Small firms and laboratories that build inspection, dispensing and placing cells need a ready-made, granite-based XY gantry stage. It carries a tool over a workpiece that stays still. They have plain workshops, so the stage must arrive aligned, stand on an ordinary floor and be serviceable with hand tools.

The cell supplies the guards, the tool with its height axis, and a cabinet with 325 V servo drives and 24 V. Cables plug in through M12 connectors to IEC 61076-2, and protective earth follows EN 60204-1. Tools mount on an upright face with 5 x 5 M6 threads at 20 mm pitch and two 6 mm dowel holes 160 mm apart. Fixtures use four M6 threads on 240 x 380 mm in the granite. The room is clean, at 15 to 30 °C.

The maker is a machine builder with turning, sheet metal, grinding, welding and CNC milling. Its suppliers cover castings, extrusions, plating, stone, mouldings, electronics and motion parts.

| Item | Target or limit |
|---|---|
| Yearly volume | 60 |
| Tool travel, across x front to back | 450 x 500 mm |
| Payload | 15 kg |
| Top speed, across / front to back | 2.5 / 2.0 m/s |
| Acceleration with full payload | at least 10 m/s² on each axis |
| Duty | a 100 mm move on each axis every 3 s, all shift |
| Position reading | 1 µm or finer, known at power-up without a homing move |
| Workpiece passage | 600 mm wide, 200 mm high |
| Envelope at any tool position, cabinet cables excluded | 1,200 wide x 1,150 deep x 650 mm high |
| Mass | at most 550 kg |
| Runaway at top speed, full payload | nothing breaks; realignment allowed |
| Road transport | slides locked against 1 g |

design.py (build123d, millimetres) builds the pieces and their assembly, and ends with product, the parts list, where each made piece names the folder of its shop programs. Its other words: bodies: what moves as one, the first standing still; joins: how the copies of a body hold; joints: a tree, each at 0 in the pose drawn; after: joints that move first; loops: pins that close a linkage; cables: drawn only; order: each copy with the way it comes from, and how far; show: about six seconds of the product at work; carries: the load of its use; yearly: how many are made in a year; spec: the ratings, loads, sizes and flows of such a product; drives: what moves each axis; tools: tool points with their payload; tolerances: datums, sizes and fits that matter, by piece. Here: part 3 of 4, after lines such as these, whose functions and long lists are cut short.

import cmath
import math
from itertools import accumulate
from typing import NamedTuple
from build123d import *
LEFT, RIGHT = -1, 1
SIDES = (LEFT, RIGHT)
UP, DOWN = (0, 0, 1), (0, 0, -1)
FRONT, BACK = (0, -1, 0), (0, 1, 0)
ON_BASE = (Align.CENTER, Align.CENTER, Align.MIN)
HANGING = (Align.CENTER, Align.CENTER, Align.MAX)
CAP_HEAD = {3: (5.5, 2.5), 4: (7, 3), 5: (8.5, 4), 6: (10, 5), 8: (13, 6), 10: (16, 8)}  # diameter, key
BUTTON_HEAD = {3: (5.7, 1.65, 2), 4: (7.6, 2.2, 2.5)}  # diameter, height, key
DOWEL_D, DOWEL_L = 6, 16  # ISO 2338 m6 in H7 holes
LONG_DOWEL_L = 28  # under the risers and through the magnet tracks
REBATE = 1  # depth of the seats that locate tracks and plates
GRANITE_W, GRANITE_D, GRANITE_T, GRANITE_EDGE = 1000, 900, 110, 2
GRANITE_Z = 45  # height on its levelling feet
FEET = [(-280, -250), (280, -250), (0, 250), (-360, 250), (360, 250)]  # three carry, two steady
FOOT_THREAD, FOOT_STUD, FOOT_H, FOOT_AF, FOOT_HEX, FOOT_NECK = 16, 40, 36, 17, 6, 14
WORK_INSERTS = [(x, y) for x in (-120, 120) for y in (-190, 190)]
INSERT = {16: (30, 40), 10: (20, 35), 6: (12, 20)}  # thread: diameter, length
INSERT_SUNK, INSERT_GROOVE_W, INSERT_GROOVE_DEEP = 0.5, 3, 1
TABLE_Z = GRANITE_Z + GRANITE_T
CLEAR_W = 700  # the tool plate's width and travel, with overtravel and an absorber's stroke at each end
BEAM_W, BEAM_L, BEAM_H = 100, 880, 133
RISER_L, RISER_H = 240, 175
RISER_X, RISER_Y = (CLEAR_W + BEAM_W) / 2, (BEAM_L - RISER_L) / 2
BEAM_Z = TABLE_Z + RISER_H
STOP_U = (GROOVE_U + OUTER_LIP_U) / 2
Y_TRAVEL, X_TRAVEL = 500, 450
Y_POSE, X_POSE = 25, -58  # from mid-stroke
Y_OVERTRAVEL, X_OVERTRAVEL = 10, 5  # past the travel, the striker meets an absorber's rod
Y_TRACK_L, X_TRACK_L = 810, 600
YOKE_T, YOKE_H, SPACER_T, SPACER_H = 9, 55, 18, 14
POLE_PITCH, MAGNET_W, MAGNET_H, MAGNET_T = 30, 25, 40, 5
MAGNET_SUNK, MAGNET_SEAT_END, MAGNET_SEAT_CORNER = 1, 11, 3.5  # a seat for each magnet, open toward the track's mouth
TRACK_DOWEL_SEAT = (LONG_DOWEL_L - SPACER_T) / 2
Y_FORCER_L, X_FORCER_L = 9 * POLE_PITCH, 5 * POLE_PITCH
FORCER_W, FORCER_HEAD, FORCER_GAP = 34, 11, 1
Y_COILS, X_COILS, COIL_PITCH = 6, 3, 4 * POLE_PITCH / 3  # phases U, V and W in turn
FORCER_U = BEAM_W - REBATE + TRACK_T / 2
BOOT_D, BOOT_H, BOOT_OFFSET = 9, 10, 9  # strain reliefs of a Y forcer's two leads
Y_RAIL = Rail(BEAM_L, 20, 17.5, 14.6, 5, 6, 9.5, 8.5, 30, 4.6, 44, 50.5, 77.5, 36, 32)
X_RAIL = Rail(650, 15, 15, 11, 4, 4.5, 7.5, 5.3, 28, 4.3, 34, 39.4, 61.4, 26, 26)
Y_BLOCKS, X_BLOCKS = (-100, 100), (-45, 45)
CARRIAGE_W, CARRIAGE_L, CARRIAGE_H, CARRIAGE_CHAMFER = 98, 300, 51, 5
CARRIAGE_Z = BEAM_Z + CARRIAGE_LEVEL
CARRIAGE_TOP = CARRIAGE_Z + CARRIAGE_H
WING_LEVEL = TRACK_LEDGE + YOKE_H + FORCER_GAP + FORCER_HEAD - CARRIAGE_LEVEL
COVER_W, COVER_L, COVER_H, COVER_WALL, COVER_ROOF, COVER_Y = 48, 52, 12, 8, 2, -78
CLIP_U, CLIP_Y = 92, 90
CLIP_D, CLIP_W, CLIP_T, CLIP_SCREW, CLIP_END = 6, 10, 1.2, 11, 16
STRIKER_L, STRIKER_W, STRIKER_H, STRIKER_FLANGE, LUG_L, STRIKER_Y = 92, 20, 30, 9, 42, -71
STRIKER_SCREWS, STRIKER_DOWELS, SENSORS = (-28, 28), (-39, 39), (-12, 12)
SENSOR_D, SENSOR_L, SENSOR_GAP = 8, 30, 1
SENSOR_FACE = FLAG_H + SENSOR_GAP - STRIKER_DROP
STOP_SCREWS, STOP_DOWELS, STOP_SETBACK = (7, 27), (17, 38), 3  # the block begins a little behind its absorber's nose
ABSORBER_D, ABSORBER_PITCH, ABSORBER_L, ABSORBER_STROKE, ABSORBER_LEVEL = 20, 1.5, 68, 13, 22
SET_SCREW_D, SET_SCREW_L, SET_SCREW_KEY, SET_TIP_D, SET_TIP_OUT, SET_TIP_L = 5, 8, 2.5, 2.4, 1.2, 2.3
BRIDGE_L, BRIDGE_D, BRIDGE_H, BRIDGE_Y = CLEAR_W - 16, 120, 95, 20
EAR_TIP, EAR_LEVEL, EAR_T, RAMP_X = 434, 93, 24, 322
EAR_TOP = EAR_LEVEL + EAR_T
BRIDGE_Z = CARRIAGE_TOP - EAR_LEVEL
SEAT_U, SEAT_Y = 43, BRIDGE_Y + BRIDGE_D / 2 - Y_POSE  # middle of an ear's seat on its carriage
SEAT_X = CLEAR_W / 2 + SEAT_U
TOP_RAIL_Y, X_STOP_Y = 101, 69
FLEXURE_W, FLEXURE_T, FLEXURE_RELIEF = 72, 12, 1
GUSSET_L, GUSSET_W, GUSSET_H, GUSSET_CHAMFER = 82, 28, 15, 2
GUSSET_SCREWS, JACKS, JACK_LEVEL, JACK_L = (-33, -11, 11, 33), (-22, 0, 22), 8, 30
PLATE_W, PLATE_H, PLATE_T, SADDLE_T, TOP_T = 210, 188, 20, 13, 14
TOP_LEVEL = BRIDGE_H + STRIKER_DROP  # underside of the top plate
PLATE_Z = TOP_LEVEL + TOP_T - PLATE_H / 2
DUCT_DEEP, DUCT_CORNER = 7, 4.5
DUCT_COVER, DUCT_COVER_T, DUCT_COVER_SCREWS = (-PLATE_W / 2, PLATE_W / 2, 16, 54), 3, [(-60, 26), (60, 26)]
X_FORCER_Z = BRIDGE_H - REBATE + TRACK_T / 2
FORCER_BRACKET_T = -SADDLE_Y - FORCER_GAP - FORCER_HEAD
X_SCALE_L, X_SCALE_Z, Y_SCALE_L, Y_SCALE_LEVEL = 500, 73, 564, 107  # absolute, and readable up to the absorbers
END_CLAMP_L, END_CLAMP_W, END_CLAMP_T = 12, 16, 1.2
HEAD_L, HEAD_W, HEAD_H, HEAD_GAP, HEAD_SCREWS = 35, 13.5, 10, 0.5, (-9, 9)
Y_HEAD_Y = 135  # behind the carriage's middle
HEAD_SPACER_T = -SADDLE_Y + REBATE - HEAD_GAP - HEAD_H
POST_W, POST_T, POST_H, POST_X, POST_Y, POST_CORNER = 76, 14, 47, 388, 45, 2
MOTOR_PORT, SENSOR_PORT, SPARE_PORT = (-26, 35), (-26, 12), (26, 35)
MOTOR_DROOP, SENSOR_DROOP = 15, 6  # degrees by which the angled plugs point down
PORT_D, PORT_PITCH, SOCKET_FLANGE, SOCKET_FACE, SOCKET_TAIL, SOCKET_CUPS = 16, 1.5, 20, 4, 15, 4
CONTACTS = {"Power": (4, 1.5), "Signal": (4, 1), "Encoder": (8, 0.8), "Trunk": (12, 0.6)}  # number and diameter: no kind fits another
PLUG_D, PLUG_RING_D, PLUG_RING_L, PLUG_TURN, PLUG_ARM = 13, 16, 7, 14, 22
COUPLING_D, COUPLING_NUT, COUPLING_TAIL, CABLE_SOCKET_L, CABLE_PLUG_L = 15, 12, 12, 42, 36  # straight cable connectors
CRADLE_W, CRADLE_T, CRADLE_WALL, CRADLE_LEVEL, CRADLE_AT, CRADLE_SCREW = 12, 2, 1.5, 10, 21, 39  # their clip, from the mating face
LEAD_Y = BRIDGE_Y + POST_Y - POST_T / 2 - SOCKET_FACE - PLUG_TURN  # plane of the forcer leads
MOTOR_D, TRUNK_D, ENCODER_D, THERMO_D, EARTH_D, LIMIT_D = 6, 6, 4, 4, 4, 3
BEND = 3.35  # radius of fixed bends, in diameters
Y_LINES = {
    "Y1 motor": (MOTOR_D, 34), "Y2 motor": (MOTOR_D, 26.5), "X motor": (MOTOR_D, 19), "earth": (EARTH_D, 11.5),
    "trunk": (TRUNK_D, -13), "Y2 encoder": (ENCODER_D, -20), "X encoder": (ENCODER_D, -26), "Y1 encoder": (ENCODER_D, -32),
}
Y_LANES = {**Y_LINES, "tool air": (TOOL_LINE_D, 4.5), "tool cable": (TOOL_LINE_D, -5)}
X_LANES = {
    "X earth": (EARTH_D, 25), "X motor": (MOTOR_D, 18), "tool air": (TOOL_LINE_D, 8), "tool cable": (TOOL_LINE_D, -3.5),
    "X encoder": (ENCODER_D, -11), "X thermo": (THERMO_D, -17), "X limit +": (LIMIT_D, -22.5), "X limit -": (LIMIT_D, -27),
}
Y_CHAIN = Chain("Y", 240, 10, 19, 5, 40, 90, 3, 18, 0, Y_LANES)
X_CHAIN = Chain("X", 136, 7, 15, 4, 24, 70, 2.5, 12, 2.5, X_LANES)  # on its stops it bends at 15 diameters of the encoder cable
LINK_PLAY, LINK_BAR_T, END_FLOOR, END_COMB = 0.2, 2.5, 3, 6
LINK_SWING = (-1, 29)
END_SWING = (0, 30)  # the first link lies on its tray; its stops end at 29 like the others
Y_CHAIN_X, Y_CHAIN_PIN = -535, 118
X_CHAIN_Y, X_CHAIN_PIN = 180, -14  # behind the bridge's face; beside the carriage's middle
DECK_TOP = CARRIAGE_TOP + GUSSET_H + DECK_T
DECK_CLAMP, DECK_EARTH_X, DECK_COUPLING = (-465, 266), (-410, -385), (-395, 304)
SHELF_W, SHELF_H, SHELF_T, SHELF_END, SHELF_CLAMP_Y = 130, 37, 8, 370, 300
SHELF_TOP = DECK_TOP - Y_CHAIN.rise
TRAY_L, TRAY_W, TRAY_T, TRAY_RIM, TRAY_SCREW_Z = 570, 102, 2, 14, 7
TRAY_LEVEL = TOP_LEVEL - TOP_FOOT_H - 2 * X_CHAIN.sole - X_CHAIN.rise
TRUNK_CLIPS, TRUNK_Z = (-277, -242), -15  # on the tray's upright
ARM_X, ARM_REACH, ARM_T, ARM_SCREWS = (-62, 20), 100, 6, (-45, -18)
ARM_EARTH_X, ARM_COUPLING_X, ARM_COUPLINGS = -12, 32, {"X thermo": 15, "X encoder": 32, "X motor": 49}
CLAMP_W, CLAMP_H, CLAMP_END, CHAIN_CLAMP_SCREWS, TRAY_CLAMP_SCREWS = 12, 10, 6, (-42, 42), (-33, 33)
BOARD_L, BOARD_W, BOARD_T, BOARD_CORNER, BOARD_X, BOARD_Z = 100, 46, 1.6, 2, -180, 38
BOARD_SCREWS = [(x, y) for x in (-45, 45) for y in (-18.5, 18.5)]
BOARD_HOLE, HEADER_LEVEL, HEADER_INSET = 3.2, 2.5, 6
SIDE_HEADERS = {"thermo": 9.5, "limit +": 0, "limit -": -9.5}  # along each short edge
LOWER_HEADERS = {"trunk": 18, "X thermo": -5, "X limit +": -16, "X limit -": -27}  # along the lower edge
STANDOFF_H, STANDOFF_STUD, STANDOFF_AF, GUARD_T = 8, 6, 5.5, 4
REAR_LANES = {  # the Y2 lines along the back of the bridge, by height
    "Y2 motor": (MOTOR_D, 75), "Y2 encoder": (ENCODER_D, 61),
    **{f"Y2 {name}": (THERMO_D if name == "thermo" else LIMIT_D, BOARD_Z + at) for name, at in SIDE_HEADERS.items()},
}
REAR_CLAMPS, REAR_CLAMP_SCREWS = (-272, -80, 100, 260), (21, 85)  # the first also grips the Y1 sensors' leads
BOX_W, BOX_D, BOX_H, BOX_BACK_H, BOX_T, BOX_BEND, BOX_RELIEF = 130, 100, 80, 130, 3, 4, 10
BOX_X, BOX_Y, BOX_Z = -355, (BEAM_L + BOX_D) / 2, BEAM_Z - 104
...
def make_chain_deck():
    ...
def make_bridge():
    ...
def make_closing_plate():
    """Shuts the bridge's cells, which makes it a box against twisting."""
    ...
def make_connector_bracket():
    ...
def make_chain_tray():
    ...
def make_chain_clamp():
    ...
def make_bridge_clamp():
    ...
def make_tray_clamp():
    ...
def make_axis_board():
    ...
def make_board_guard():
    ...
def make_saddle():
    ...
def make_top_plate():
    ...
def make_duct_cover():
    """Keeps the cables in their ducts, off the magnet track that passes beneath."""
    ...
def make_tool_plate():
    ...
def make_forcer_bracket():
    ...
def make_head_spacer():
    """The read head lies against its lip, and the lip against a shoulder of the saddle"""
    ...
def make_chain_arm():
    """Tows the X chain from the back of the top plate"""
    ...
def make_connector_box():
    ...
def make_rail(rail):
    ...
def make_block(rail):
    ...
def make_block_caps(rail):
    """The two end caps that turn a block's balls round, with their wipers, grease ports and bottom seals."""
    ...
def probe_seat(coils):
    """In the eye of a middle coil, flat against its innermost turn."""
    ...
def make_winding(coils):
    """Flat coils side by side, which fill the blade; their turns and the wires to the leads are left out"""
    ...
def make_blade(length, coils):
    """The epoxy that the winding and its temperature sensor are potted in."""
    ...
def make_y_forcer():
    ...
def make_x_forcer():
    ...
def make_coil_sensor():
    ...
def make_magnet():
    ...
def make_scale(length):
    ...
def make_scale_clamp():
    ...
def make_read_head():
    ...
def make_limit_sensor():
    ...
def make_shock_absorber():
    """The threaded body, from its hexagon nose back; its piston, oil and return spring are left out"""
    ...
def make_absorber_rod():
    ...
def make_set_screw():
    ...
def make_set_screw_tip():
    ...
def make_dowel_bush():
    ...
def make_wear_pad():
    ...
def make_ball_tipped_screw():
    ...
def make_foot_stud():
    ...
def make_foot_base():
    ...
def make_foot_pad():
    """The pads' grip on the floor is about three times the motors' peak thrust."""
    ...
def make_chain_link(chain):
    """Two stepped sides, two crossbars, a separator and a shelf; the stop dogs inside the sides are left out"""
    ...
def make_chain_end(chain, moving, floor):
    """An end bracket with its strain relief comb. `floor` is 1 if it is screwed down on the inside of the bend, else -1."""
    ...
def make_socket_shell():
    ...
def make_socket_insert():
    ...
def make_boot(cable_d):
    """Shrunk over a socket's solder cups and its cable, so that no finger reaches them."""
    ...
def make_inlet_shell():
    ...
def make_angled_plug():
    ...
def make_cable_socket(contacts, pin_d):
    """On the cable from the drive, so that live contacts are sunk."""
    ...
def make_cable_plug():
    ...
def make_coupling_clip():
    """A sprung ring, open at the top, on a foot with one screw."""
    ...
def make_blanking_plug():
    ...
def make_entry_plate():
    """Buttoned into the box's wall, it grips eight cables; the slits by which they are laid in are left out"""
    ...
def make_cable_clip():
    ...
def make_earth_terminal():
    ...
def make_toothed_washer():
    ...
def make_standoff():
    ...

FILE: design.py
def make_washer():
    with BuildPart() as washer:
        Cylinder(PE_WASHER_D / 2, PE_WASHER_T, align=ON_BASE)
        Hole(PE_THREAD / 2 + 0.2)
    return washer.part


def make_dowel(length):
    with BuildPart() as dowel:
        Cylinder(DOWEL_D / 2, length, align=ON_BASE)
        chamfer(dowel.edges().filter_by(GeomType.CIRCLE), 0.6)
    return dowel.part


def make_nut(thread, across_flats, height):
    with BuildPart() as nut:
        extrude(hexagon(across_flats, 0), height)
        Hole(thread / 2)
    return nut.part


def make_cap_screw(thread, length):
    head, key = CAP_HEAD[thread]
    with BuildPart() as screw:
        Cylinder(head / 2, thread, align=ON_BASE)
        Cylinder(thread / 2, length, align=HANGING)
        rims = screw.edges().filter_by(GeomType.CIRCLE).sort_by(Axis.Z)
        chamfer([rims[0], rims[-1]], thread / 10)
        extrude(hexagon(key, thread), -0.55 * thread, mode=Mode.SUBTRACT)
    return screw.part


def make_button_screw(thread, length):
    head, height, key = BUTTON_HEAD[thread]
    with BuildPart() as screw:
        with BuildSketch(Plane.XZ):
            with BuildLine():
                rim = Polyline((0.62 * key, height), (0, height), (0, -length), (thread / 2, -length), (thread / 2, 0), (head / 2, 0), (head / 2, 0.15 * height))
                RadiusArc(rim @ 0, rim @ 1, 0.6 * head)
            make_face()
        revolve(axis=Axis.Z)
        extrude(hexagon(key, height), -0.6 * height, mode=Mode.SUBTRACT)
    return screw.part


# ---------------------------------------------------------------- copies, in the order of assembly

PLACES = {}  # piece: where each copy lies
BODIES = {"frame": [], "bridge": [], "carriage": []}
JOINS = []
GROUPS = []  # what is built on the bench


def fit(piece, body, places):
    """Adds copies of a piece to a body, and gives their names."""
    first = len(PLACES.setdefault(piece, [])) + 1
    PLACES[piece] += places
    names = [f"{piece}-{first + k}" for k in range(len(places))]
    BODIES.setdefault(body, []).extend(names)
    return names


def put(piece, body, places, way=UP, travel=60, join=None):
    """A step that brings copies in along `way`, an axis of their own. join: the copy that holds them, and how."""
    names = fit(piece, body, places)
    if join:
        JOINS.extend([name, *join] for name in names)
    return {"put": names, "from": heading(places[0], way), "travel": travel}


def put_unit(pieces, body, place, way=UP, travel=40):
    """A step that brings in the parts of one bought unit together."""
    return {"put": [name for piece in pieces for name in fit(piece, body, [place])], "from": heading(place, way), "travel": travel}


def put_group(name, steps, way, travel):
    GROUPS.append({"group": name, "steps": steps})
    return {"put": ["@" + name], "from": way, "travel": travel}


def latest(piece):
    return f"{piece}-{len(PLACES[piece])}"


def screws(body, places, holes, length, kind="Screw", lift=0):
    """A step that puts a screw in each hole of a pattern; `lift` is what else lies under the heads."""
    seats = [p * frame(spot, holes.way) * Pos(0, 0, lift - holes.sink) for p in places for spot in holes.spots]
    return put(f"{kind} M{holes.size}x{length}", body, seats, travel=length + holes.sink + 5)


def nuts(body, place, holes):
    return put(f"Nut M{holes.size}", body, [frame(spot, -Vector(heading(place, holes.way))) for spot in under([place], holes)], travel=10)


def dowels(body, place, holes, piece="Dowel"):
    """Pushed to the end of a transition fit, and shut in by the piece that they locate."""
    seats = [place * frame(spot, holes.way) * Pos(0, 0, -holes.depth) for spot in holes.spots]
    return put(piece, body, seats)


def block_steps(axis, body, rail_seat, blocks):
    """Slides a pair of ball blocks onto a rail from its end."""
    return [put_unit((f"{axis} block", f"{axis} block caps"), body, rail_seat * Pos(at, 0, 0), (1, 0, 0), BEAM_L) for at in blocks]


def track_steps(name, length, body, seat):
    """Closes the U while it is bare steel. Then each magnet, north and south in turn, is pushed down its seat
    onto the spacer yoke, beside a plastic strip that keeps the gap, and the track is screwed to its seat."""
    axis, spacer, outer = name[0], seat * Pos(0, 0, YOKE_T), seat * Pos(0, 0, YOKE_T + SPACER_T)
    rows = {"inner": spacer * Pos(0, 0, -MAGNET_SUNK), "outer": outer * Pos(0, 0, MAGNET_SUNK - MAGNET_T)}
    track = [
        put(f"{axis} inner yoke", body, [seat]),
        dowels(body, seat, inner_yoke_holes(length)["dowel"], "Long dowel"),
        put(f"{axis} spacer yoke", body, [spacer]),
        put("Long dowel", body, [spacer * Pos(*track_dowels(length)[1], -TRACK_DOWEL_SEAT)]),
        put(f"{axis} outer yoke", body, [outer]),
        screws(body, [outer], outer_yoke_holes(length)["yoke screws"], 30),
    ]
    for half, row in rows.items():
        magnets = [row * Pos(x, SPACER_H + MAGNET_H / 2, 0) for x in poles(length)]
        track.append(put("Magnet", body, magnets, BACK, join=(latest(f"{axis} {half} yoke"), "glue")))
    return [put_group(f"{name} track", track, heading(seat, UP), 80), screws(body, [outer], outer_yoke_holes(length)["beam screws"], 40)]


def scale_steps(axis, length, body, seat, holder):
    ends = [seat * Pos(s * (length - END_CLAMP_L) / 2, 0, 0) for s in SIDES]
    return [put(f"{axis} scale", body, [seat], join=(holder, "glue")), put("Scale clamp", body, ends, join=(holder, "glue"))]


def stop_steps(travel, overtravel, body, line):
    """Each absorber is screwed into its block to a gauge, and locked by a brass-tipped screw."""
    flags, stops = flag_places(line, travel), stop_places(line, travel, overtravel)
    steps = [
        put("Limit flag", body, flags),
        screws(body, flags, FLAG_HOLES["screws"], 8),
        dowels(body, Pos(), stop_seat_holes(line, travel, overtravel)["stop dowels"]),
        put("Stop block", body, stops),
        screws(body, stops, STOP_HOLES["screws"], 16),
    ]
    for place in stops:
        nose = place * frame((-STOP_SETBACK, 0, ABSORBER_LEVEL), (-1, 0, 0))
        lock = place * Pos(*STOP_HOLES["set screw"].spots[0]) * Pos(0, 0, -SET_SCREW_L)
        steps += [put_unit(("Shock absorber", "Absorber rod"), body, nose, travel=ABSORBER_L), put_unit(("Set screw", "Set screw tip"), body, lock)]
    return steps


def striker_step(name, body, place):
    striker = [
        put("Striker", body, [place]),
        put("Limit sensor", body, [place * Pos(x, 0, SENSOR_FACE) for x in SENSORS], DOWN),
        put("Sensor nut", body, [place * frame((x, 0, -STRIKER_H), DOWN) for x in SENSORS]),
    ]
    return put_group(f"{name} striker", striker, DOWN, 60)


def forcer_step(axis, coils, sensor, body, place):
    step = put_unit((f"{axis} blade", f"{axis} forcer", f"{axis} winding"), body, place, DOWN, 60)
    step["put"] += fit(sensor, body, [place * probe_seat(coils)])
    blade, *potted = step["put"]
    JOINS.extend([blade, name, "glue"] for name in potted)  # cast round winding and sensor and onto the head by the motor's maker
    return step


def connector_step(name, body, place, way=UP):
    step = put_unit((f"{name} insert", name), body, place, way, 25)
    JOINS.append([*step["put"], "press"])  # the insert comes fixed in its shell
    return step


def earth_steps(body, place, travel=20):
    """A ring terminal, and the toothed washer that locks it."""
    return [put("Earth terminal", body, [place], travel=travel), put("Toothed washer", body, [place * Pos(0, 0, RING_T)], travel=travel)]


def coupling_steps(name):
    """The clip, the socket that is pushed into it, and the plug of the unit's own lead."""
    kind, body, place = COUPLINGS[name]
    face = place * frame((0, 0, CRADLE_LEVEL), (1, 0, 0), UP)
    return [
        put("Coupling clip", body, [place], travel=20),
        screws(body, [place], CRADLE_HOLES["screw"], 8, "Button screw"),
        put(f"{kind} cable socket", body, [face], travel=30, join=(latest("Coupling clip"), "clamp")),
        put(f"{kind} cable plug", body, [face], travel=15),
    ]

def base_steps():
    feet = [Pos(x, y, 0) for x, y in FEET]
    anchors = [Pos(x, y, z - INSERT_SUNK - INSERT[10][1]) for x, y, z in under(RISERS, RISER_HOLES["granite screws"])]
    stone = [
        put("Granite", "frame", [Pos(0, 0, GRANITE_Z)]),
        put("Frame insert", "frame", anchors, join=("Granite-1", "glue")),
        put("Dowel bush", "frame", BUSHES, join=("Granite-1", "glue")),
        put("Foot insert", "frame", [p * Pos(0, 0, GRANITE_Z + INSERT_SUNK) for p in feet], DOWN, join=("Granite-1", "glue")),
        put("Work insert", "frame", [Pos(x, y, TABLE_Z - INSERT_SUNK - INSERT[6][1]) for x, y in WORK_INSERTS], join=("Granite-1", "glue")),
    ]
    for k, foot in enumerate(feet, 1):
        nut = foot * frame((0, 0, GRANITE_Z + INSERT_SUNK), DOWN)
        parts = [put_unit(("Foot stud", "Foot base", "Foot pad"), "frame", foot), put("Foot nut", "frame", [nut], DOWN)]
        JOINS.append([latest("Foot pad"), latest("Foot base"), "glue"])
        stone.append(put_group(f"foot {k}", parts, DOWN, 60))
    return [
        put_group("granite plate", stone, UP, 100),
        put("Long dowel", "frame", BUSHES),
        put("Riser", "frame", RISERS),
        screws("frame", RISERS, RISER_HOLES["granite screws"], 100),  # to 20 N m only: their preload hangs on the inserts' epoxy
        *[dowels("frame", place, RISER_HOLES["dowel"]) for place in RISERS],
    ]


HAND, Y_AXIS = {LEFT: "Left", RIGHT: "Right"}, {LEFT: "Y1", RIGHT: "Y2"}


def beam_steps(side):
    """The left rail is the master. The right one is tightened from the middle outward, within 0.02 of a dial gauge that rides on the left."""
    beam, rail = ON_BEAM[side], ON_BEAM[side] * Y_RAIL_SEAT[side]
    return [
        put(f"{HAND[side]} beam", "frame", [beam]),
        screws("frame", [beam], beam_holes(side)["riser screws"], 100),
        put("Y rail", "frame", [rail]),
        screws("frame", [rail], rail_holes(Y_RAIL), 20),
        *block_steps("Y", "bridge", rail * Pos(Y_POSE, 0, 0), Y_BLOCKS),
        *track_steps(Y_AXIS[side], Y_TRACK_L, "frame", beam * Y_TRACK_SEAT[side]),
        *scale_steps("Y", Y_SCALE_L, "frame", beam * Y_SCALE_SEAT[side], f"{HAND[side]} beam-1"),
        *stop_steps(Y_TRAVEL, Y_OVERTRAVEL, "frame", beam * Y_STOP_LINE[side]),
    ]


def y_carriage_steps(side):
    place, holes = ON_CARRIAGE[side], carriage_holes(side)
    bracket, coil = place * HEAD_BRACKET_SEAT[side], place * frame((side * FORCER_U, 0, WING_LEVEL), x=BACK)
    carriage = [
        put(f"{HAND[side]} carriage", "bridge", [place]),
        dowels("bridge", place, holes["seat dowel"]),
        forcer_step("Y", Y_COILS, "Coil sensor", "bridge", coil),
        screws("bridge", [place], holes["forcer screws"], 10),
        dowels("bridge", place, holes["striker dowels"]),
        striker_step(Y_AXIS[side], "bridge", place * frame((side * STOP_U, STRIKER_Y, 0), x=BACK)),
        screws("bridge", [place], holes["striker screws"], 30),
    ]
    encoder = [
        put("Head bracket", "bridge", [bracket]),
        put("Read head", "bridge", [bracket * Pos(0, 0, HEAD_GAP)], DOWN),
        screws("bridge", [bracket], HEAD_BRACKET_HOLES["head screws"], 10),
    ]
    return [
        put_group(f"{Y_AXIS[side]} carriage", carriage, UP, 100),
        screws("bridge", [place], holes["block screws"], 30),
        put_group(f"{Y_AXIS[side]} encoder", encoder, (-side, 0, 0), 40),
        screws("bridge", [bracket], HEAD_BRACKET_HOLES["screws"], 20),
        put("Lock tab", "bridge", [place * TAB_SEAT[side]]),
        screws("bridge", [place * TAB_SEAT[side]], TAB_HOLES["screws"], 8),
    ]


def lead_cover_steps(side):
    place, holes = ON_CARRIAGE[side], carriage_holes(side)
    return [
        put("Lead cover", "bridge", [place * COVER_SEAT[side]]),
        screws("bridge", [place * COVER_SEAT[side]], COVER_HOLES["screws"], 20),
        put("Cable clip", "bridge", [place * frame((side * CLIP_U, CLIP_Y, CARRIAGE_H), x=(side, 0, 0))]),
        screws("bridge", [place], holes["clip screw"], 8, "Button screw", lift=2 * CLIP_T),
    ]


def bridge_steps():
    front, top = ON_BRIDGE * FRONT_RAIL_SEAT, ON_BRIDGE * TOP_RAIL_SEAT
    flexure = ON_CARRIAGE[RIGHT] * Pos(SEAT_U, SEAT_Y, CARRIAGE_H - FLEXURE_T)
    holes = rail_holes(X_RAIL)
    covered = [spot for spot in holes.spots if abs(spot[0] - X_POSE) < PLATE_W / 2]
    top_guide = [put("X rail", "bridge", [top]), *block_steps("X", "carriage", top * Pos(X_POSE, 0, 0), X_BLOCKS)]
    slid_aside = {name: (PLATE_W, 0, 0) for step in top_guide[1:] for name in step["put"]}
    bridge = [
        put("Bridge", "bridge", [ON_BRIDGE]),
        put("Closing plate", "bridge", [ON_BRIDGE * CLOSER_SEAT]),
        screws("bridge", [ON_BRIDGE * CLOSER_SEAT], CLOSER_HOLES["screws"], 10, "Button screw"),
        *[put("Wear pad", "bridge", [ON_BRIDGE * frame((s * SEAT_X, y, EAR_LEVEL + JACK_LEVEL), way) for s in SIDES], join=("Bridge-1", "glue"))
          for y, way in ((0, FRONT), (BRIDGE_D, BACK))],
        put("X rail", "bridge", [front]),
        screws("bridge", [front], holes, 16),
        *block_steps("X", "carriage", front * Pos(X_POSE, 0, 0), X_BLOCKS),
        put_group("top guide", top_guide, UP, 60),
        screws("bridge", [top], holes._replace(spots=[spot for spot in holes.spots if spot not in covered]), 16),
        {**screws("bridge", [top], holes._replace(spots=covered), 16), "aside": slid_aside},
        *track_steps("X", X_TRACK_L, "bridge", ON_BRIDGE * X_TRACK_SEAT),
        *scale_steps("X", X_SCALE_L, "bridge", ON_BRIDGE * X_SCALE_SEAT, "Bridge-1"),
        *stop_steps(X_TRAVEL, X_OVERTRAVEL, "bridge", ON_BRIDGE * X_STOP_LINE),
    ]
    steps = [
        put("Flexure", "bridge", [flexure]),
        screws("bridge", [flexure], FLEXURE_HOLES["centre screws"], 16),
        put_group("bridge beam", bridge, UP, 200),
        screws("bridge", [ON_BRIDGE], BRIDGE_HOLES["ear screws"], 25),
    ]
    gussets = [ON_CARRIAGE[s] * seat for s in SIDES for seat in GUSSET_SEATS[s]]
    steps += [
        put("Gusset", "bridge", gussets),
        screws("bridge", gussets[:1] + gussets[2:], GUSSET_HOLES["screws"], 20),
        put("Chain deck", "bridge", [DECK]),  # shares the screws of the left rear gusset
        screws("bridge", [DECK], DECK_HOLES["screws"], 30),
    ]
    return steps + [put("Ball-tipped screw", "bridge", [g * frame((x, GUSSET_W / 2 - JACK_L, JACK_LEVEL), BACK) for x in JACKS], travel=JACK_L) for g in gussets]


def x_carriage_steps():
    bracket = SADDLE * Pos(0, X_FORCER_Z - PLATE_Z, -FORCER_BRACKET_T)
    spacer = SADDLE * Pos(0, X_SCALE_Z - PLATE_Z, REBATE - HEAD_SPACER_T)
    plate = SADDLE * Pos(0, 0, SADDLE_T)
    top = [
        put("Top plate", "carriage", [TOP_PLATE]),
        dowels("carriage", TOP_PLATE, TOP_PLATE_HOLES["striker dowels"]),
        striker_step("X", "carriage", TOP_PLATE * Pos(0, X_STOP_Y, 0)),
        screws("carriage", [TOP_PLATE], TOP_PLATE_HOLES["striker screws"], 16),
    ]
    saddle = [
        put("Saddle", "carriage", [SADDLE]),
        dowels("carriage", SADDLE, SADDLE_HOLES["dowels"]),
        put("Forcer bracket", "carriage", [bracket], DOWN),
        forcer_step("X", X_COILS, "X coil sensor", "carriage", bracket),
        screws("carriage", [SADDLE], SADDLE_HOLES["forcer screws"], 25),
        put("Head spacer", "carriage", [spacer], DOWN),
        put("Read head", "carriage", [spacer * Pos(0, 0, -HEAD_H)], DOWN),
        screws("carriage", [SADDLE], SADDLE_HOLES["head screws"], 25),
    ]
    return [
        put_group("X saddle", saddle, FRONT, 100),
        screws("carriage", [SADDLE], SADDLE_HOLES["block screws"], 12),
        put_group("X top", top, UP, 80),
        screws("carriage", [TOP_PLATE], TOP_PLATE_HOLES["block screws"], 25),
        screws("carriage", [SADDLE], SADDLE_HOLES["top plate screws"], 16),
        # The leads of forcer and read head are laid into their duct from the side, so no plug has to pass through it
        put("Duct cover", "carriage", [TOP_PLATE * Pos(0, 0, -DUCT_COVER_T)], (1, 0, 0), PLATE_W),
        screws("carriage", [TOP_PLATE], TOP_PLATE_HOLES["duct cover screws"], 10),
        put("Tool plate", "carriage", [plate]),
        screws("carriage", [plate], TOOL_PLATE_HOLES["screws"], 25),
    ]


def port(side, at, droop=0):
    """A port in the front of a connector bracket, with x the way its plug points."""
    tilt = math.radians(droop)
    return ON_BRIDGE * frame((side * (POST_X + at[0]), POST_Y - POST_T / 2, EAR_TOP + at[1]), FRONT, (side * math.cos(tilt), 0, -math.sin(tilt)))


def connector_bracket_steps():
    posts = [ON_BRIDGE * seat for seat in POST_SEATS]
    steps = [put("Connector bracket", "bridge", posts), screws("bridge", posts, POST_HOLES["screws"], 40)]
    for side in SIDES:
        for kind, place in (("Power", port(side, MOTOR_PORT, MOTOR_DROOP)), ("Signal", port(side, SENSOR_PORT, SENSOR_DROOP))):
            steps += [
                connector_step(f"{kind} socket", "bridge", place),
                put(f"{kind} boot", "bridge", [place * frame((0, 0, -SOCKET_TAIL), DOWN)], travel=10, join=(latest(f"{kind} socket insert"), "glue")),
                put(f"{kind} plug", "bridge", [place * Pos(0, 0, SOCKET_FACE)], travel=20),
            ]
    return steps + [put("Blanking plug", "bridge", [port(s, SPARE_PORT) for s in SIDES], travel=10)]


def board_steps():
    seat = ON_BRIDGE * BOARD_SEAT
    guard = seat * Pos(0, 0, 2 * STANDOFF_H + BOARD_T)
    clamps = [ON_BRIDGE * p for p in REAR_CLAMP_SEATS]
    return [
        put("Standoff", "bridge", [seat * Pos(x, y, 0) for x, y in BOARD_SCREWS]),
        put("Axis board", "bridge", [seat * Pos(0, 0, STANDOFF_H)]),
        put("Standoff", "bridge", [seat * Pos(x, y, STANDOFF_H + BOARD_T) for x, y in BOARD_SCREWS]),
        put("Board guard", "bridge", [guard]),
        screws("bridge", [guard], GUARD_HOLES["screws"], 8, "Button screw"),
        put("Bridge clamp", "bridge", clamps),
        screws("bridge", clamps, REAR_CLAMP_HOLES["screws"], 16),
    ]


BOX_EARTH = BOX * frame(BOX_HOLES["earth screw"].spots[0], x=(-1, 0, 0))
UNDER_BOX_EARTH = BOX_EARTH * frame((0, 0, -BOX_T), DOWN)
DECK_EARTHS = [DECK * frame(spot, x=(s, 0, 0)) for s, spot in zip(SIDES, DECK_HOLES["earth screws"].spots)]  # from the box; on to the X carriage
ARM_EARTH = ARM * frame(ARM_HOLES["earth screw"].spots[0], x=(-1, 0, 0))
BEAM_EARTH = ON_BEAM[RIGHT] * frame(beam_holes(RIGHT)["earth screw"].spots[0], BACK, DOWN)


def box_steps():
    lid, stud = BOX * Pos(0, 0, BOX_H), frame(under([BOX], BOX_HOLES["earth stud"])[0], BACK)
    box = [
        put("Connector box", "frame", [BOX]),
        screws("frame", [BOX], BOX_HOLES["earth stud"], 25),
        put("Nut M6", "frame", [stud], travel=25),
        *[put("Washer M6", "frame", [stud * Pos(0, 0, PE_NUT_H + k * PE_WASHER_T)], travel=25) for k in range(2)],  # the cabinet's lug goes between them
        put("Nut M6", "frame", [stud * Pos(0, 0, PE_NUT_H + 2 * PE_WASHER_T)], travel=25),
        put("Entry plate", "frame", [BOX * frame((-BOX_W / 2, ENTRY_Y, ENTRY_Z), (1, 0, 0))], DOWN, 20, join=("Connector box-1", "snap")),
        *earth_steps("frame", BOX_EARTH, BOX_BACK_H),
        screws("frame", [BOX], BOX_HOLES["earth screw"], 10, lift=RING_T + WASHER_T),
        *earth_steps("frame", UNDER_BOX_EARTH),
        put("Nut M4", "frame", [UNDER_BOX_EARTH * Pos(0, 0, RING_T + WASHER_T)], travel=10),
    ]
    for name, (x, _, z) in BOX_WAYS.items():
        if name != "earth":
            place = BOX * frame((x, BOX_D / 2 - BOX_T, z), BACK)
            kind = {"motor": "Power", "encoder": "Encoder", "trunk": "Signal"}[name.split()[-1]]
            box.append(connector_step(f"{kind} inlet", "frame", place, DOWN))
            box.append(put("Inlet nut", "frame", [place * Pos(0, 0, BOX_T)], travel=25))
    return [
        put_group("connector panel", box, BACK, 60),
        screws("frame", [BOX], BOX_HOLES["beam screws"], 12),
        put("Box lid", "frame", [lid], BACK, 100),
        *[screws("frame", [lid], holes, 5, "Button screw") for holes in LID_HOLES.values()],
        *earth_steps("frame", BEAM_EARTH),
        screws("frame", [ON_BEAM[RIGHT]], beam_holes(RIGHT)["earth screw"], 8, "Button screw", lift=RING_T + WASHER_T),
        put("Lead holder", "frame", [frame((x, GRANITE_D / 2, EARTH_RUN_Z), BACK) for x in EARTH_HOLDERS], join=("Granite-1", "glue")),
        put("Lead holder", "frame", [frame((RISER_X, BEAM_L / 2, TABLE_Z + RISER_H / 2), BACK, UP)], join=("Riser-4", "glue")),
    ]


# ---------------------------------------------------------------- energy chains


def curl(chain, moved=0):
    """The angle at each hinge when the moving end has gone so far toward the bend."""
    lying, curled = chain.lying + moved / 2 / chain.pitch, chain.curled
    for _ in range(8):  # the bend is a polygon: it tightens a little until both ends lie on their pins
        angles = [180 / curled * max(0, min(1, k + 1 - lying, lying + curled - k)) for k in range(chain.links)]
        end = sum(cmath.rect(chain.pitch, math.radians(turned)) for turned in accumulate(angles))
        change = curled * (chain.rise / end.imag - 1)
        lying, curled = lying + (moved - chain.lag - end.real) / 2 / chain.pitch - change / 2, curled + change
    return angles


def link_places(chain):
    """Each link at its first pin, and then the moving end."""
    places, pin = [], CHAIN_ROOT[chain.name]
    for angle in curl(chain):
        places.append(pin * Rot(0, -angle, 0))
        pin = places[-1] * Pos(chain.pitch, 0, 0)
    return places + [pin]


def link_bodies(chain):
    return [f"{chain.name} chain {k + 1}" for k in range(chain.links)]


def fixed_end_steps(chain, body, plate, holes):
    return [put(f"{chain.name} chain fixed end", body, [CHAIN_ROOT[chain.name]], travel=30), screws(body, [plate], holes, 10, "Button screw", lift=END_FLOOR)]


def chain_steps(chain, carrier, plate, holes):
    """The moving end on its plate, and then the links."""
    *links, end = link_places(chain)
    return [
        {**put(f"{chain.name} chain moving end", carrier, [end], travel=30), "from": holes.way},
        screws(carrier, [plate], holes, 8, "Button screw", lift=END_FLOOR),
        # Each link's sides are sprung over the pins of the one before
        *[{"put": fit(f"{chain.name} chain link", body, [place]), "in_place": "opened"} for body, place in zip(link_bodies(chain), links)],
    ]


def cable_way_steps():
    tray = ON_BRIDGE * TRAY_SEAT
    return [
        put("Chain shelf", "frame", [SHELF], BACK),
        screws("frame", [SHELF], SHELF_HOLES["screws"], 20),
        *fixed_end_steps(Y_CHAIN, "frame", SHELF, SHELF_HOLES["chain screws"]),
        *chain_steps(Y_CHAIN, "bridge", DECK, DECK_HOLES["chain screws"]),
        *[step for body, place in zip(("frame", "bridge"), CHAIN_CLAMPS)
          for step in (put("Chain clamp", body, [place]), screws(body, [place], CHAIN_CLAMP_HOLES["screws"], 16))],
        *[step for place in DECK_EARTHS for step in earth_steps("bridge", place)],
        screws("bridge", [DECK], DECK_HOLES["earth screws"], 8, "Button screw", lift=RING_T + WASHER_T),
        put("Chain tray", "bridge", [tray], BACK),
        screws("bridge", [tray], TRAY_HOLES["screws"], 8, "Button screw"),
        put("Cable clip", "bridge", [ON_BRIDGE * frame((x, BRIDGE_D + TRAY_T, TRUNK_Z), BACK, DOWN) for x in TRUNK_CLIPS]),
        screws("bridge", [tray], TRAY_HOLES["clip screws"], 10, "Button screw", lift=2 * CLIP_T),
        nuts("bridge", tray, TRAY_HOLES["clip screws"]),
        put("Tray clamp", "bridge", [tray * TRAY_CLAMP_SEAT]),
        screws("bridge", [tray * TRAY_CLAMP_SEAT], TRAY_CLAMP_HOLES["screws"], 16),
        nuts("bridge", tray, TRAY_HOLES["clamp screws"]),
        *fixed_end_steps(X_CHAIN, "bridge", tray, TRAY_HOLES["chain screws"]),
        nuts("bridge", tray, TRAY_HOLES["chain screws"]),
        put("Chain arm", "carriage", [ARM], BACK),
        screws("carriage", [ARM], ARM_HOLES["screws"], 16),
        *chain_steps(X_CHAIN, "carriage", ARM, ARM_HOLES["chain screws"]),
        *earth_steps("carriage", ARM_EARTH),
        screws("carriage", [ARM], ARM_HOLES["earth screw"], 6, "Button screw", lift=RING_T + WASHER_T),
    ]


def chain_hinges(chain, root):
    bodies = link_bodies(chain)
    return [
        {"name": body, "type": "hinge", "on": on, "moves": body, "at": point(place, (0, 0, 0)), "axis": heading(place, FRONT),
         "range": [round(limit - angle, 2) for limit in (END_SWING if on == root else LINK_SWING)], "limp": True}
        for on, body, place, angle in zip([root] + bodies, bodies, link_places(chain), curl(chain))
    ]


def chain_loop(chain, carrier):
    end = link_places(chain)[-1]
    return {"between": [link_bodies(chain)[-1], carrier], "at": point(end, (0, 0, 0)), "axis": heading(end, FRONT)}


STEPS = [
    *base_steps(),
    *beam_steps(LEFT),
    *beam_steps(RIGHT),
    *y_carriage_steps(LEFT),
    *y_carriage_steps(RIGHT),
    *bridge_steps(),
    *x_carriage_steps(),
    *connector_bracket_steps(),
    *lead_cover_steps(LEFT),
    *lead_cover_steps(RIGHT),
    *board_steps(),
    *coupling_steps("Y2 encoder"),
    *cable_way_steps(),
    *[step for name in ("Y1 encoder", *ARM_COUPLINGS) for step in coupling_steps(name)],
    *box_steps(),
]

# ---------------------------------------------------------------- cables

REAR_Y = BRIDGE_Y + BRIDGE_D
HEADER_Y = REAR_Y + STANDOFF_H + BOARD_T + HEADER_LEVEL
CLIP_Z = CARRIAGE_TOP + CLIP_T + CLIP_D / 2
BEHIND_BOOT = BRIDGE_Y + POST_Y + 32
BARREL_END = (RING_NECK + RING_BARREL_L, 0, RING_BARREL_D / 2)
X_LEAD_Y = -FORCER_GAP - FORCER_HEAD / 2
HEAD_X = CLEAR_W / 2 - HEAD_GAP - HEAD_H / 2
DROP_X = {"Y1": -310, "trunk": -312, "Y2 motor": -320, "X motor": -320, "X earth": -326, "Y2 encoder": -331, "X encoder": -331}
DUCT_X = {"X motor": 99, "X encoder": 93.5, "X thermo": 89, "X limit +": -87, "X limit -": -82}


def run(body, diameter, corners, place=Pos()):
    """Points and directions along straight runs with round bends between them."""
    corners = [Vector(point(place, c)) for c in corners]
    ways = [(b - a).normalized() for a, b in zip(corners, corners[1:])]
    marks, radius = [(corners[0], ways[0])], BEND * diameter
    for corner, u, v in zip(corners[1:], ways, ways[1:]):
        half = math.radians(u.get_angle(v)) / 2
        marks.append((corner - u * radius * math.tan(half), u))
        if half > math.pi / 8:
            marks.append((corner + (v - u).normalized() * radius * (1 / math.cos(half) - 1), (u + v).normalized()))
        marks.append((corner + v * radius * math.tan(half), v))
    marks.append((corners[-1], ways[-1]))
    return [[body, [round(v, 2) for v in at], [round(v, 4) for v in way]] for at, way in marks]


def through_chain(chain, name):
    spot = (chain.pitch / 2, chain.lanes[name][1], 0)
    return [[body, point(place, spot), heading(place, (1, 0, 0))] for body, place in zip(link_bodies(chain), link_places(chain))]


def from_base(name, onward):
    """From the connector box along the shelf, through the Y chain and across the deck; `onward` gives the corners from there."""
    diameter, lane = Y_LANES[name]
    x, mouth = Y_CHAIN_X + lane, Y_CHAIN_PIN + Y_CHAIN.end_l
    column, entry, row = point(BOX, BOX_WAYS[name])
    if name == "earth":
        barrel = point(BOX_EARTH, BARREL_END)
        start = [barrel, (barrel[0] - 6, entry, barrel[2]), (BOX_X - BOX_W / 2 + 10, entry, row)]
    else:
        start = [(column, BOX_Y + BOX_D / 2 - BOX_T - SOCKET_FACE - INLET_MOULD_L, row), (column, entry, row)]
    shelf, deck = SHELF_TOP + diameter / 2, DECK_TOP + diameter / 2
    low, high = SHELF_TOP + Y_CHAIN.sole, DECK_TOP + Y_CHAIN.sole
    y = DECK_CLAMP[1] - lane
    start += [(x + 15, entry, row), (x + 15, SHELF_END + 55, row)]
    fixed = [(x, SHELF_END + 10, shelf), (x, mouth + 50, shelf), (x, mouth + 8, low), (x, Y_CHAIN_PIN + 15, low)]
    moving = [(x, Y_CHAIN_PIN + 15, high), (x, mouth + 8, high), (x, mouth + 35, deck), (x, y, deck)]
    return run("frame", diameter, start + fixed) + through_chain(Y_CHAIN, name) + run("bridge", diameter, moving + onward(y, deck))


def drop(name, y, deck, z):
    """Over the deck's edge and down beside the left beam."""
    return [(DROP_X[name], y, deck), (DROP_X[name], y, z)]


def onto_tray(name, x):
    """Along the tray from x into the X chain's fixed end."""
    diameter, lane = X_LANES[name]
    y, floor, mouth = BRIDGE_Y + X_CHAIN_Y + lane, BRIDGE_Z + TRAY_LEVEL, X_FIXED_PIN - X_CHAIN.end_l
    return [(x, y, floor + diameter / 2), (mouth - 26, y, floor + diameter / 2), (mouth - 8, y, floor + X_CHAIN.sole), (X_FIXED_PIN - 12, y, floor + X_CHAIN.sole)]


def coupled(name, end, beyond=0):
    """A point on a coupling's axis: where the cable leaves its socket (end -1) or its plug (end 1), or so much further out."""
    return point(COUPLINGS[name][2], (end * ((CABLE_PLUG_L if end > 0 else CABLE_SOCKET_L) + beyond), 0, CRADLE_LEVEL))


def off_chain(name, x):
    """A point in line with a cable as it leaves the X chain's moving end."""
    return point(ON_SLIDE, (x, X_CHAIN_Y + X_LANES[name][1], TRAY_LEVEL + X_CHAIN.sole + X_CHAIN.rise))


def onto_arm(name, onward):
    """Through the X chain, and in a half turn round the end of the chain arm onto its top."""
    diameter = X_LANES[name][0]
    turn = off_chain(name, ARM_X[0] - BEND * diameter)
    return through_chain(X_CHAIN, name) + run("carriage", diameter, [off_chain(name, X_CHAIN_PIN - 12), turn, (turn[0], *onward[0][1:]), *onward])


def into_duct(name, start, z, onward):
    """From behind the top plate forward along its duct, at the height z above the bridge's underside."""
    x, (_, y, low) = DUCT_X[name], (start := point(ON_SLIDE.inverse(), start))
    return run("carriage", X_LANES[name][0], [start, (x, y, low), (x, y - BEND * X_LANES[name][0] - 5, low), (x, TOP_RAIL_Y, z), *onward], ON_SLIDE)


def to_socket(side, at, y):
    """Forward from y to the solder cups of a socket in a connector bracket."""
    cups = point(port(side, at), (0, 0, -SOCKET_TAIL - SOCKET_CUPS))
    return [(cups[0], y, cups[2]), cups]


def to_y_head(side, y):
    return [(side * HEAD_X, at, BEAM_Z + Y_SCALE_LEVEL) for at in (y, Y_POSE + Y_HEAD_Y + HEAD_L / 2)]


def to_y_limit(side, end, y):
    """Forward from y through the clip, under the lead cover and down through the carriage to a limit sensor."""
    x, sensor = side * (CLEAR_W / 2 + CLIP_U - end * LIMIT_D / 2), (side * (CLEAR_W / 2 + STOP_U), Y_POSE + STRIKER_Y + end * SENSORS[1])
    return [(x, y, CLIP_Z), (x, Y_POSE + COVER_Y + 43 + end, CLIP_Z), (*sensor, CLIP_Z + 2), (*sensor, CARRIAGE_Z + SENSOR_FACE + SENSOR_L)]

def along_rear(name, x):
    diameter, z = REAR_LANES[name]
    return (x, REAR_Y + diameter / 2, BRIDGE_Z + z)


def side_header(side, name, x):
    """Out of a header at one end of the axis board, as far as x."""
    return [(at, HEADER_Y, BRIDGE_Z + BOARD_Z + SIDE_HEADERS[name]) for at in (BOARD_X + side * (BOARD_L / 2 - HEADER_INSET), x)]


def lower_header(name, z):
    """Out of a header at the axis board's lower edge, down to z."""
    return [(BOARD_X - LOWER_HEADERS[name], HEADER_Y, at) for at in (BRIDGE_Z + BOARD_Z - BOARD_W / 2 + HEADER_INSET, z)]


def cable(name, diameter, colour, through):
    return {"name": name, "d": diameter, "finish": f"{colour} rubber", "through": through}


def to_tray(name, y, deck):
    """The encoder line crosses to its lane beside the tray; the power lines swing into theirs on it."""
    z, edge = onto_tray(name, 0)[0][2], -TRAY_L / 2
    onward = onto_tray(name, DROP_X[name]) if "encoder" in name else [(edge, y, z), *onto_tray(name, edge + 60)]
    return drop(name, y, deck, z) + onward


def base_cables():
    """The eight lines of the Y chain."""
    trunk_y, trunk_z = REAR_Y + TRAY_T + CLIP_T + CLIP_D / 2, BRIDGE_Z + TRUNK_Z
    behind_ear = [(x, REAR_Y + 8, BRIDGE_Z + EAR_TOP + 4) for x in (RAMP_X + 18, POST_X)]

    def to_rear(name, y, deck, x):
        return drop(name, y, deck, along_rear(name, 0)[2]) + [along_rear(name, DROP_X[name]), along_rear(name, x)]

    def into_socket(name):
        return [coupled(name, -1, 7), coupled(name, -1)]

    barrel = point(DECK_EARTHS[0], BARREL_END)
    clipped = [(x, trunk_y, trunk_z) for x in (DROP_X["trunk"], TRUNK_CLIPS[1] + CLIP_W)]
    onward = {
        "Y1 motor": lambda y, deck: [(-POST_X, y, deck), (-POST_X, REAR_Y + 45, deck), *to_socket(LEFT, MOTOR_PORT, BEHIND_BOOT)],
        "Y2 motor": lambda y, deck: [*to_rear("Y2 motor", y, deck, 305), *behind_ear, *to_socket(RIGHT, MOTOR_PORT, BEHIND_BOOT)],
        "X motor": lambda y, deck: to_tray("X motor", y, deck),
        "earth": lambda y, deck: [(barrel[0], y, deck)],
        "trunk": lambda y, deck: [*drop("trunk", y, deck, trunk_z), *clipped, *lower_header("trunk", trunk_z)[::-1]],
        "Y1 encoder": lambda y, deck: [(DECK_CLAMP[0] + CLAMP_W, y, deck), *into_socket("Y1 encoder")],
        "Y2 encoder": lambda y, deck: to_rear("Y2 encoder", y, deck, REAR_CLAMPS[2] + CLAMP_W) + into_socket("Y2 encoder"),
        "X encoder": lambda y, deck: to_tray("X encoder", y, deck),
    }
    on_carriage = {name: onto_arm(name, [coupled(name, -1)]) for name in ("X motor", "X encoder")}
    colours = {name: "grey" if "encoder" in name else "black" for name in Y_LINES}  # the earth core is green and yellow under its jacket
    return [cable(name, diameter, colours[name], from_base(name, onward[name]) + on_carriage.get(name, [])) for name, (diameter, _) in Y_LINES.items()]


def unit_leads():
    """The short leads that the read heads and the X forcer come with, each from its plug."""
    y1, y2, behind = coupled("Y1 encoder", 1), along_rear("Y2 encoder", 317), REAR_Y + 65
    to_heads = {
        "Y1": [y1, (-HEAD_X, *y1[1:]), *to_y_head(LEFT, y1[1])],
        "Y2": [coupled("Y2 encoder", 1), coupled("Y2 encoder", 1, 7), along_rear("Y2 encoder", REAR_CLAMPS[3] - CLAMP_W),
               y2, (y2[0], behind, y2[2]), *to_y_head(RIGHT, behind)],
    }
    leads = [cable(f"{axis} encoder lead", ENCODER_D, "grey", run("bridge", ENCODER_D, corners)) for axis, corners in to_heads.items()]

    duct_z, front_y, head_y = TOP_LEVEL + DUCT_DEEP / 2, X_LEAD_Y - 1.5, -HEAD_GAP - HEAD_H / 2
    ends = {  # the plane in which a lead comes down, and its way on from there
        "X motor": (front_y, [(X_FORCER_L / 2, front_y, X_FORCER_Z - 13)]),
        "X thermo": (X_LEAD_Y, [(X_FORCER_L / 2, X_LEAD_Y, X_FORCER_Z)]),
        "X encoder": (2 * front_y, [(HEAD_L, head_y, X_SCALE_Z), (HEAD_L / 2, head_y, X_SCALE_Z)]),
    }
    for name, (y, last) in ends.items():
        way = into_duct(name, coupled(name, 1), duct_z, [(DUCT_X[name], y, duct_z), (DUCT_X[name], y, last[0][2]), *last])
        leads.append(cable(f"{name} lead", X_LANES[name][0], "black" if "motor" in name else "grey", way))
    return leads


def carriage_earth():
    """From the chain deck through the X chain to the chain arm."""
    start, end = (point(place, BARREL_END) for place in (DECK_EARTHS[1], ARM_EARTH))
    over = point(ARM, (ARM_X[0] + 5, 0, ARM_T + CRADLE_LEVEL))
    onward = [(over[0], end[1], over[2]), (end[0] - 6, *end[1:]), end]
    return cable("X earth", EARTH_D, "green", run("bridge", EARTH_D, [start, *to_tray("X earth", *start[1:])]) + onto_arm("X earth", onward))


def frame_earth():
    """From under the connector box, along the back of the granite and up to the right beam."""
    start, end = (point(place, BARREL_END) for place in (UNDER_BOX_EARTH, BEAM_EARTH))
    stone, riser = GRANITE_D / 2 + HOLDER_LEVEL, BEAM_L / 2 + HOLDER_LEVEL
    corners = [
        start, (-RISER_X, *start[1:]), (-RISER_X, stone, TABLE_Z + 10), (-RISER_X, stone, EARTH_RUN_Z), (RISER_X, stone, EARTH_RUN_Z),
        (RISER_X, stone, TABLE_Z + 10), (RISER_X, riser, TABLE_Z + 40), (RISER_X, riser, BEAM_Z - 40), end,
    ]
    return cable("frame earth", EARTH_D, "green", run("frame", EARTH_D, corners))


def forcer_leads():
    """The pale leads that arch from each connector bracket down to its Y forcer."""
    leads = []
    for side in SIDES:
        for name, at, droop, boot, diameter in (("motor", MOTOR_PORT, MOTOR_DROOP, 1, MOTOR_D), ("thermo", SENSOR_PORT, SENSOR_DROOP, -1, MOTOR_D)):
            start = point(port(side, at, droop), (PLUG_ARM, 0, SOCKET_FACE + PLUG_TURN))
            x = side * (CLEAR_W / 2 + FORCER_U + boot * BOOT_OFFSET)
            knee = (x, LEAD_Y, start[2] - abs(x - start[0]) * math.tan(math.radians(droop)))
            corners = [start, knee, (x, LEAD_Y, CARRIAGE_Z + WING_LEVEL + BOOT_H)]
            leads.append(cable(f"{Y_AXIS[side]} forcer {name} lead", diameter, "white", run("bridge", diameter, corners)))
    return leads


def sensor_leads():
    """From the axis board to the two limit sensors and the coil sensor of each axis."""
    leads, lower_z = [], BRIDGE_Z + EAR_TOP + SENSOR_PORT[1]
    for k, (name, end) in enumerate((("thermo", 0), ("limit +", 1), ("limit -", -1))):
        diameter, top = (LIMIT_D, CLIP_Z) if end else (THERMO_D, lower_z)

        def clamped(side, x):
            """Out of the header and down to the bridge's rear face, where the clamps grip it."""
            edge = BOARD_X + side * BOARD_L / 2
            return side_header(side, name, edge + side * 8) + [along_rear(f"Y2 {name}", at) for at in (edge + side * 28, x)]

        x, y = DROP_X["Y1"], REAR_Y + 62 + 5 * k
        left = clamped(LEFT, x)
        if end:
            left += [(x, y, left[0][2]), (x, y, top), *to_y_limit(LEFT, end, y)]
        else:  # under the deck and round the ear's tip, out of the X carriage's way
            outside, z, across = -CLEAR_W / 2 - CLIP_U - CLIP_SCREW, CLIP_Z + THERMO_D, BEHIND_BOOT + 16
            left += [(x, y, left[0][2]), (x, y, z), (outside, y, z), (outside, across, z), (outside, across, top), *to_socket(LEFT, SENSOR_PORT, across)]
        leads.append(cable(f"Y1 {name}", diameter, "grey", run("bridge", diameter, left)))

        x, y = 315 + 5 * k, REAR_Y + 41 + 5 * k
        right = clamped(RIGHT, x)
        if end:
            right += [(x, y, right[0][2]), (x, y, top), *to_y_limit(RIGHT, end, y)]
        else:
            right += [(RAMP_X + 6, REAR_Y + 20, top - 7), (RAMP_X + 10, REAR_Y - 16, top - 7), *to_socket(RIGHT, SENSOR_PORT, BEHIND_BOOT)]
        leads.append(cable(f"Y2 {name}", diameter, "grey", run("bridge", diameter, right)))

        line, tray = f"X {name}", onto_tray(f"X {name}", BOARD_X - LOWER_HEADERS[f"X {name}"])
        way = run("bridge", diameter, lower_header(line, tray[0][2]) + tray)
        if end:
            y, z, sensor = X_STOP_Y - 25 - 2 * end, TOP_LEVEL + DUCT_DEEP - 1.7, end * SENSORS[1]
            onward = [(DUCT_X[line], y, z), (sensor, y, z), (sensor, X_STOP_Y, z), (sensor, X_STOP_Y, TOP_LEVEL + SENSOR_FACE + SENSOR_L)]
            way += through_chain(X_CHAIN, line) + into_duct(line, off_chain(line, X_CHAIN_PIN - 12), z, onward)
        else:
            way += onto_arm(line, [coupled(line, -1)])
        leads.append(cable(line, diameter, "grey", way))
    return leads


# ---------------------------------------------------------------- show

TOUR = [(-220, -245), (185, -245), (185, -60), (-220, -60), (-220, 245), (185, 245), (X_POSE, Y_POSE)]
SHOW_SPEED = 330


def show():
    moves, stations = [], [(0, 0)] + [(x - X_POSE, y - Y_POSE) for x, y in TOUR]
    for start, end in zip(stations, stations[1:]):
        shares = {1}
        for a, b, chain in zip(start, end, (X_CHAIN, Y_CHAIN)):
            marks = [k * chain.pitch for k in range(-chain.links, chain.links)]
            shares |= {round((mark - a) / (b - a), 4) for mark in marks if min(a, b) < mark < max(a, b)}
        shares = sorted(shares)
        for before, share in zip([0] + shares, shares):
            x, y = (a + (b - a) * share for a, b in zip(start, end))
            move = {"x": round(x, 2), "y": round(y, 2)}
            for chain, moved in ((X_CHAIN, x), (Y_CHAIN, -y)):
                move |= {body: round(now - rest, 3) for body, now, rest in zip(link_bodies(chain)[:-1], curl(chain, moved), curl(chain))}
            moves.append({"move": move, "seconds": round((share - before) * math.dist(start, end) / SHOW_SPEED, 3), "steady": True})
    return moves


def copies(piece, shape):
    return [place * shape for place in PLACES[piece]]


if __name__ == "__main__":
    assembly = Compound(children=[
        *copies("Granite", make_granite()),  # Granite
        *copies("Frame insert", make_frame_insert()),  # Frame insert
        *copies("Foot insert", make_foot_insert()),  # Foot insert
        *copies("Work insert", make_work_insert()),  # Work insert
        *copies("Dowel bush", make_dowel_bush()),  # Dowel bush
        *copies("Foot stud", make_foot_stud()),  # Foot stud
        *copies("Foot base", make_foot_base()),  # Foot base
        *copies("Foot pad", make_foot_pad()),  # Foot pad
        *copies("Foot nut", make_nut(FOOT_THREAD, 24, 8)),  # Foot nut
        *copies("Riser", make_riser()),  # Riser
        *copies("Dowel", make_dowel(DOWEL_L)),  # Dowel
        *copies("Long dowel", make_dowel(LONG_DOWEL_L)),  # Long dowel
        *copies("Left beam", make_left_beam()),  # Left beam
        *copies("Y rail", make_rail(Y_RAIL)),  # Y rail
        *copies("Y block", make_block(Y_RAIL)),  # Y block
        *copies("Y block caps", make_block_caps(Y_RAIL)),  # Y block caps
        *copies("Y outer yoke", make_y_outer_yoke()),  # Y outer yoke
        *copies("Magnet", make_magnet()),  # Magnet
        *copies("Y inner yoke", make_y_inner_yoke()),  # Y inner yoke
        *copies("Y spacer yoke", make_y_spacer_yoke()),  # Y spacer yoke
        *copies("Y scale", make_scale(Y_SCALE_L)),  # Y scale
        *copies("Scale clamp", make_scale_clamp()),  # Scale clamp
        *copies("Limit flag", make_limit_flag()),  # Limit flag
        *copies("Stop block", make_stop_block()),  # Stop block
        *copies("Shock absorber", make_shock_absorber()),  # Shock absorber
        *copies("Absorber rod", make_absorber_rod()),  # Absorber rod
        *copies("Set screw", make_set_screw()),  # Set screw
        *copies("Set screw tip", make_set_screw_tip()),  # Set screw tip
        *copies("Right beam", make_right_beam()),  # Right beam
        *copies("Left carriage", make_left_carriage()),  # Left carriage
        *copies("Y forcer", make_y_forcer()),  # Y forcer
        *copies("Y blade", make_blade(Y_FORCER_L, Y_COILS)),  # Y blade
        *copies("Y winding", make_winding(Y_COILS)),  # Y winding
        *copies("Coil sensor", make_coil_sensor()),  # Coil sensor
        *copies("Striker", make_striker()),  # Striker
        *copies("Limit sensor", make_limit_sensor()),  # Limit sensor
        *copies("Sensor nut", make_nut(SENSOR_D, 13, 4)),  # Sensor nut
        *copies("Head bracket", make_head_bracket()),  # Head bracket
        *copies("Read head", make_read_head()),  # Read head
        *copies("Lead cover", make_lead_cover()),  # Lead cover
        *copies("Lock tab", make_lock_tab()),  # Lock tab
        *copies("Cable clip", make_cable_clip()),  # Cable clip
        *copies("Right carriage", make_right_carriage()),  # Right carriage
        *copies("X rail", make_rail(X_RAIL)),  # X rail
        *copies("X block", make_block(X_RAIL)),  # X block
        *copies("X block caps", make_block_caps(X_RAIL)),  # X block caps
        *copies("Bridge", make_bridge()),  # Bridge
        *copies("Closing plate", make_closing_plate()),  # Closing plate
        *copies("Wear pad", make_wear_pad()),  # Wear pad
        *copies("X outer yoke", make_x_outer_yoke()),  # X outer yoke
        *copies("X inner yoke", make_x_inner_yoke()),  # X inner yoke
        *copies("X spacer yoke", make_x_spacer_yoke()),  # X spacer yoke
        *copies("X scale", make_scale(X_SCALE_L)),  # X scale
        *copies("Flexure", make_flexure()),  # Flexure
        *copies("Gusset", make_gusset()),  # Gusset
        *copies("Chain deck", make_chain_deck()),  # Chain deck
        *copies("Ball-tipped screw", make_ball_tipped_screw()),  # Ball-tipped screw
        *copies("Top plate", make_top_plate()),  # Top plate
        *copies("Duct cover", make_duct_cover()),  # Duct cover
        *copies("Saddle", make_saddle()),  # Saddle
        *copies("Forcer bracket", make_forcer_bracket()),  # Forcer bracket
        *copies("X forcer", make_x_forcer()),  # X forcer
        *copies("X blade", make_blade(X_FORCER_L, X_COILS)),  # X blade
        *copies("X winding", make_winding(X_COILS)),  # X winding
        *copies("X coil sensor", make_coil_sensor()),  # X coil sensor
        *copies("Head spacer", make_head_spacer()),  # Head spacer
        *copies("Tool plate", make_tool_plate()),  # Tool plate
        *copies("Connector bracket", make_connector_bracket()),  # Connector bracket
        *copies("Power socket", make_socket_shell()),  # Power socket
        *copies("Power socket insert", make_socket_insert()),  # Power socket insert
        *copies("Power boot", make_boot(MOTOR_D)),  # Power boot
        *copies("Power plug", make_angled_plug()),  # Power plug
        *copies("Signal socket", make_socket_shell()),  # Signal socket
        *copies("Signal socket insert", make_socket_insert()),  # Signal socket insert
        *copies("Signal boot", make_boot(THERMO_D)),  # Signal boot
        *copies("Signal plug", make_angled_plug()),  # Signal plug
        *copies("Blanking plug", make_blanking_plug()),  # Blanking plug
        *copies("Standoff", make_standoff()),  # Standoff
        *copies("Axis board", make_axis_board()),  # Axis board
        *copies("Board guard", make_board_guard()),  # Board guard
        *copies("Bridge clamp", make_bridge_clamp()),  # Bridge clamp
        *copies("Chain shelf", make_chain_shelf()),  # Chain shelf
        *copies("Y chain fixed end", make_chain_end(Y_CHAIN, moving=False, floor=-1)),  # Y chain fixed end
        *copies("Y chain moving end", make_chain_end(Y_CHAIN, moving=True, floor=1)),  # Y chain moving end
        *copies("Y chain link", make_chain_link(Y_CHAIN)),  # Y chain link
        *copies("Chain clamp", make_chain_clamp()),  # Chain clamp
        *copies("Earth terminal", make_earth_terminal()),  # Earth terminal
        *copies("Toothed washer", make_toothed_washer()),  # Toothed washer
        *copies("Chain tray", make_chain_tray()),  # Chain tray
        *copies("Tray clamp", make_tray_clamp()),  # Tray clamp
        *copies("Chain arm", make_chain_arm()),  # Chain arm
        *copies("X chain fixed end", make_chain_end(X_CHAIN, moving=False, floor=-1)),  # X chain fixed end
        *copies("X chain moving end", make_chain_end(X_CHAIN, moving=True, floor=-1)),  # X chain moving end
        *copies("X chain link", make_chain_link(X_CHAIN)),  # X chain link
        *copies("Coupling clip", make_coupling_clip()),  # Coupling clip
        *copies("Power cable socket", make_cable_socket(*CONTACTS["Power"])),  # Power cable socket
        *copies("Power cable plug", make_cable_plug()),  # Power cable plug
        *copies("Signal cable socket", make_cable_socket(*CONTACTS["Signal"])),  # Signal cable socket
        *copies("Signal cable plug", make_cable_plug()),  # Signal cable plug
        *copies("Encoder cable socket", make_cable_socket(*CONTACTS["Encoder"])),  # Encoder cable socket
        *copies("Encoder cable plug", make_cable_plug()),  # Encoder cable plug
        *copies("Connector box", make_connector_box()),  # Connector box
        *copies("Entry plate", make_entry_plate()),  # Entry plate
        *copies("Nut M4", make_nut(4, 7, 3.2)),  # Nut M4
        *copies("Nut M6", make_nut(PE_THREAD, 10, PE_NUT_H)),  # Nut M6
        *copies("Washer M6", make_washer()),  # Washer M6
        *copies("Power inlet", make_inlet_shell()),  # Power inlet
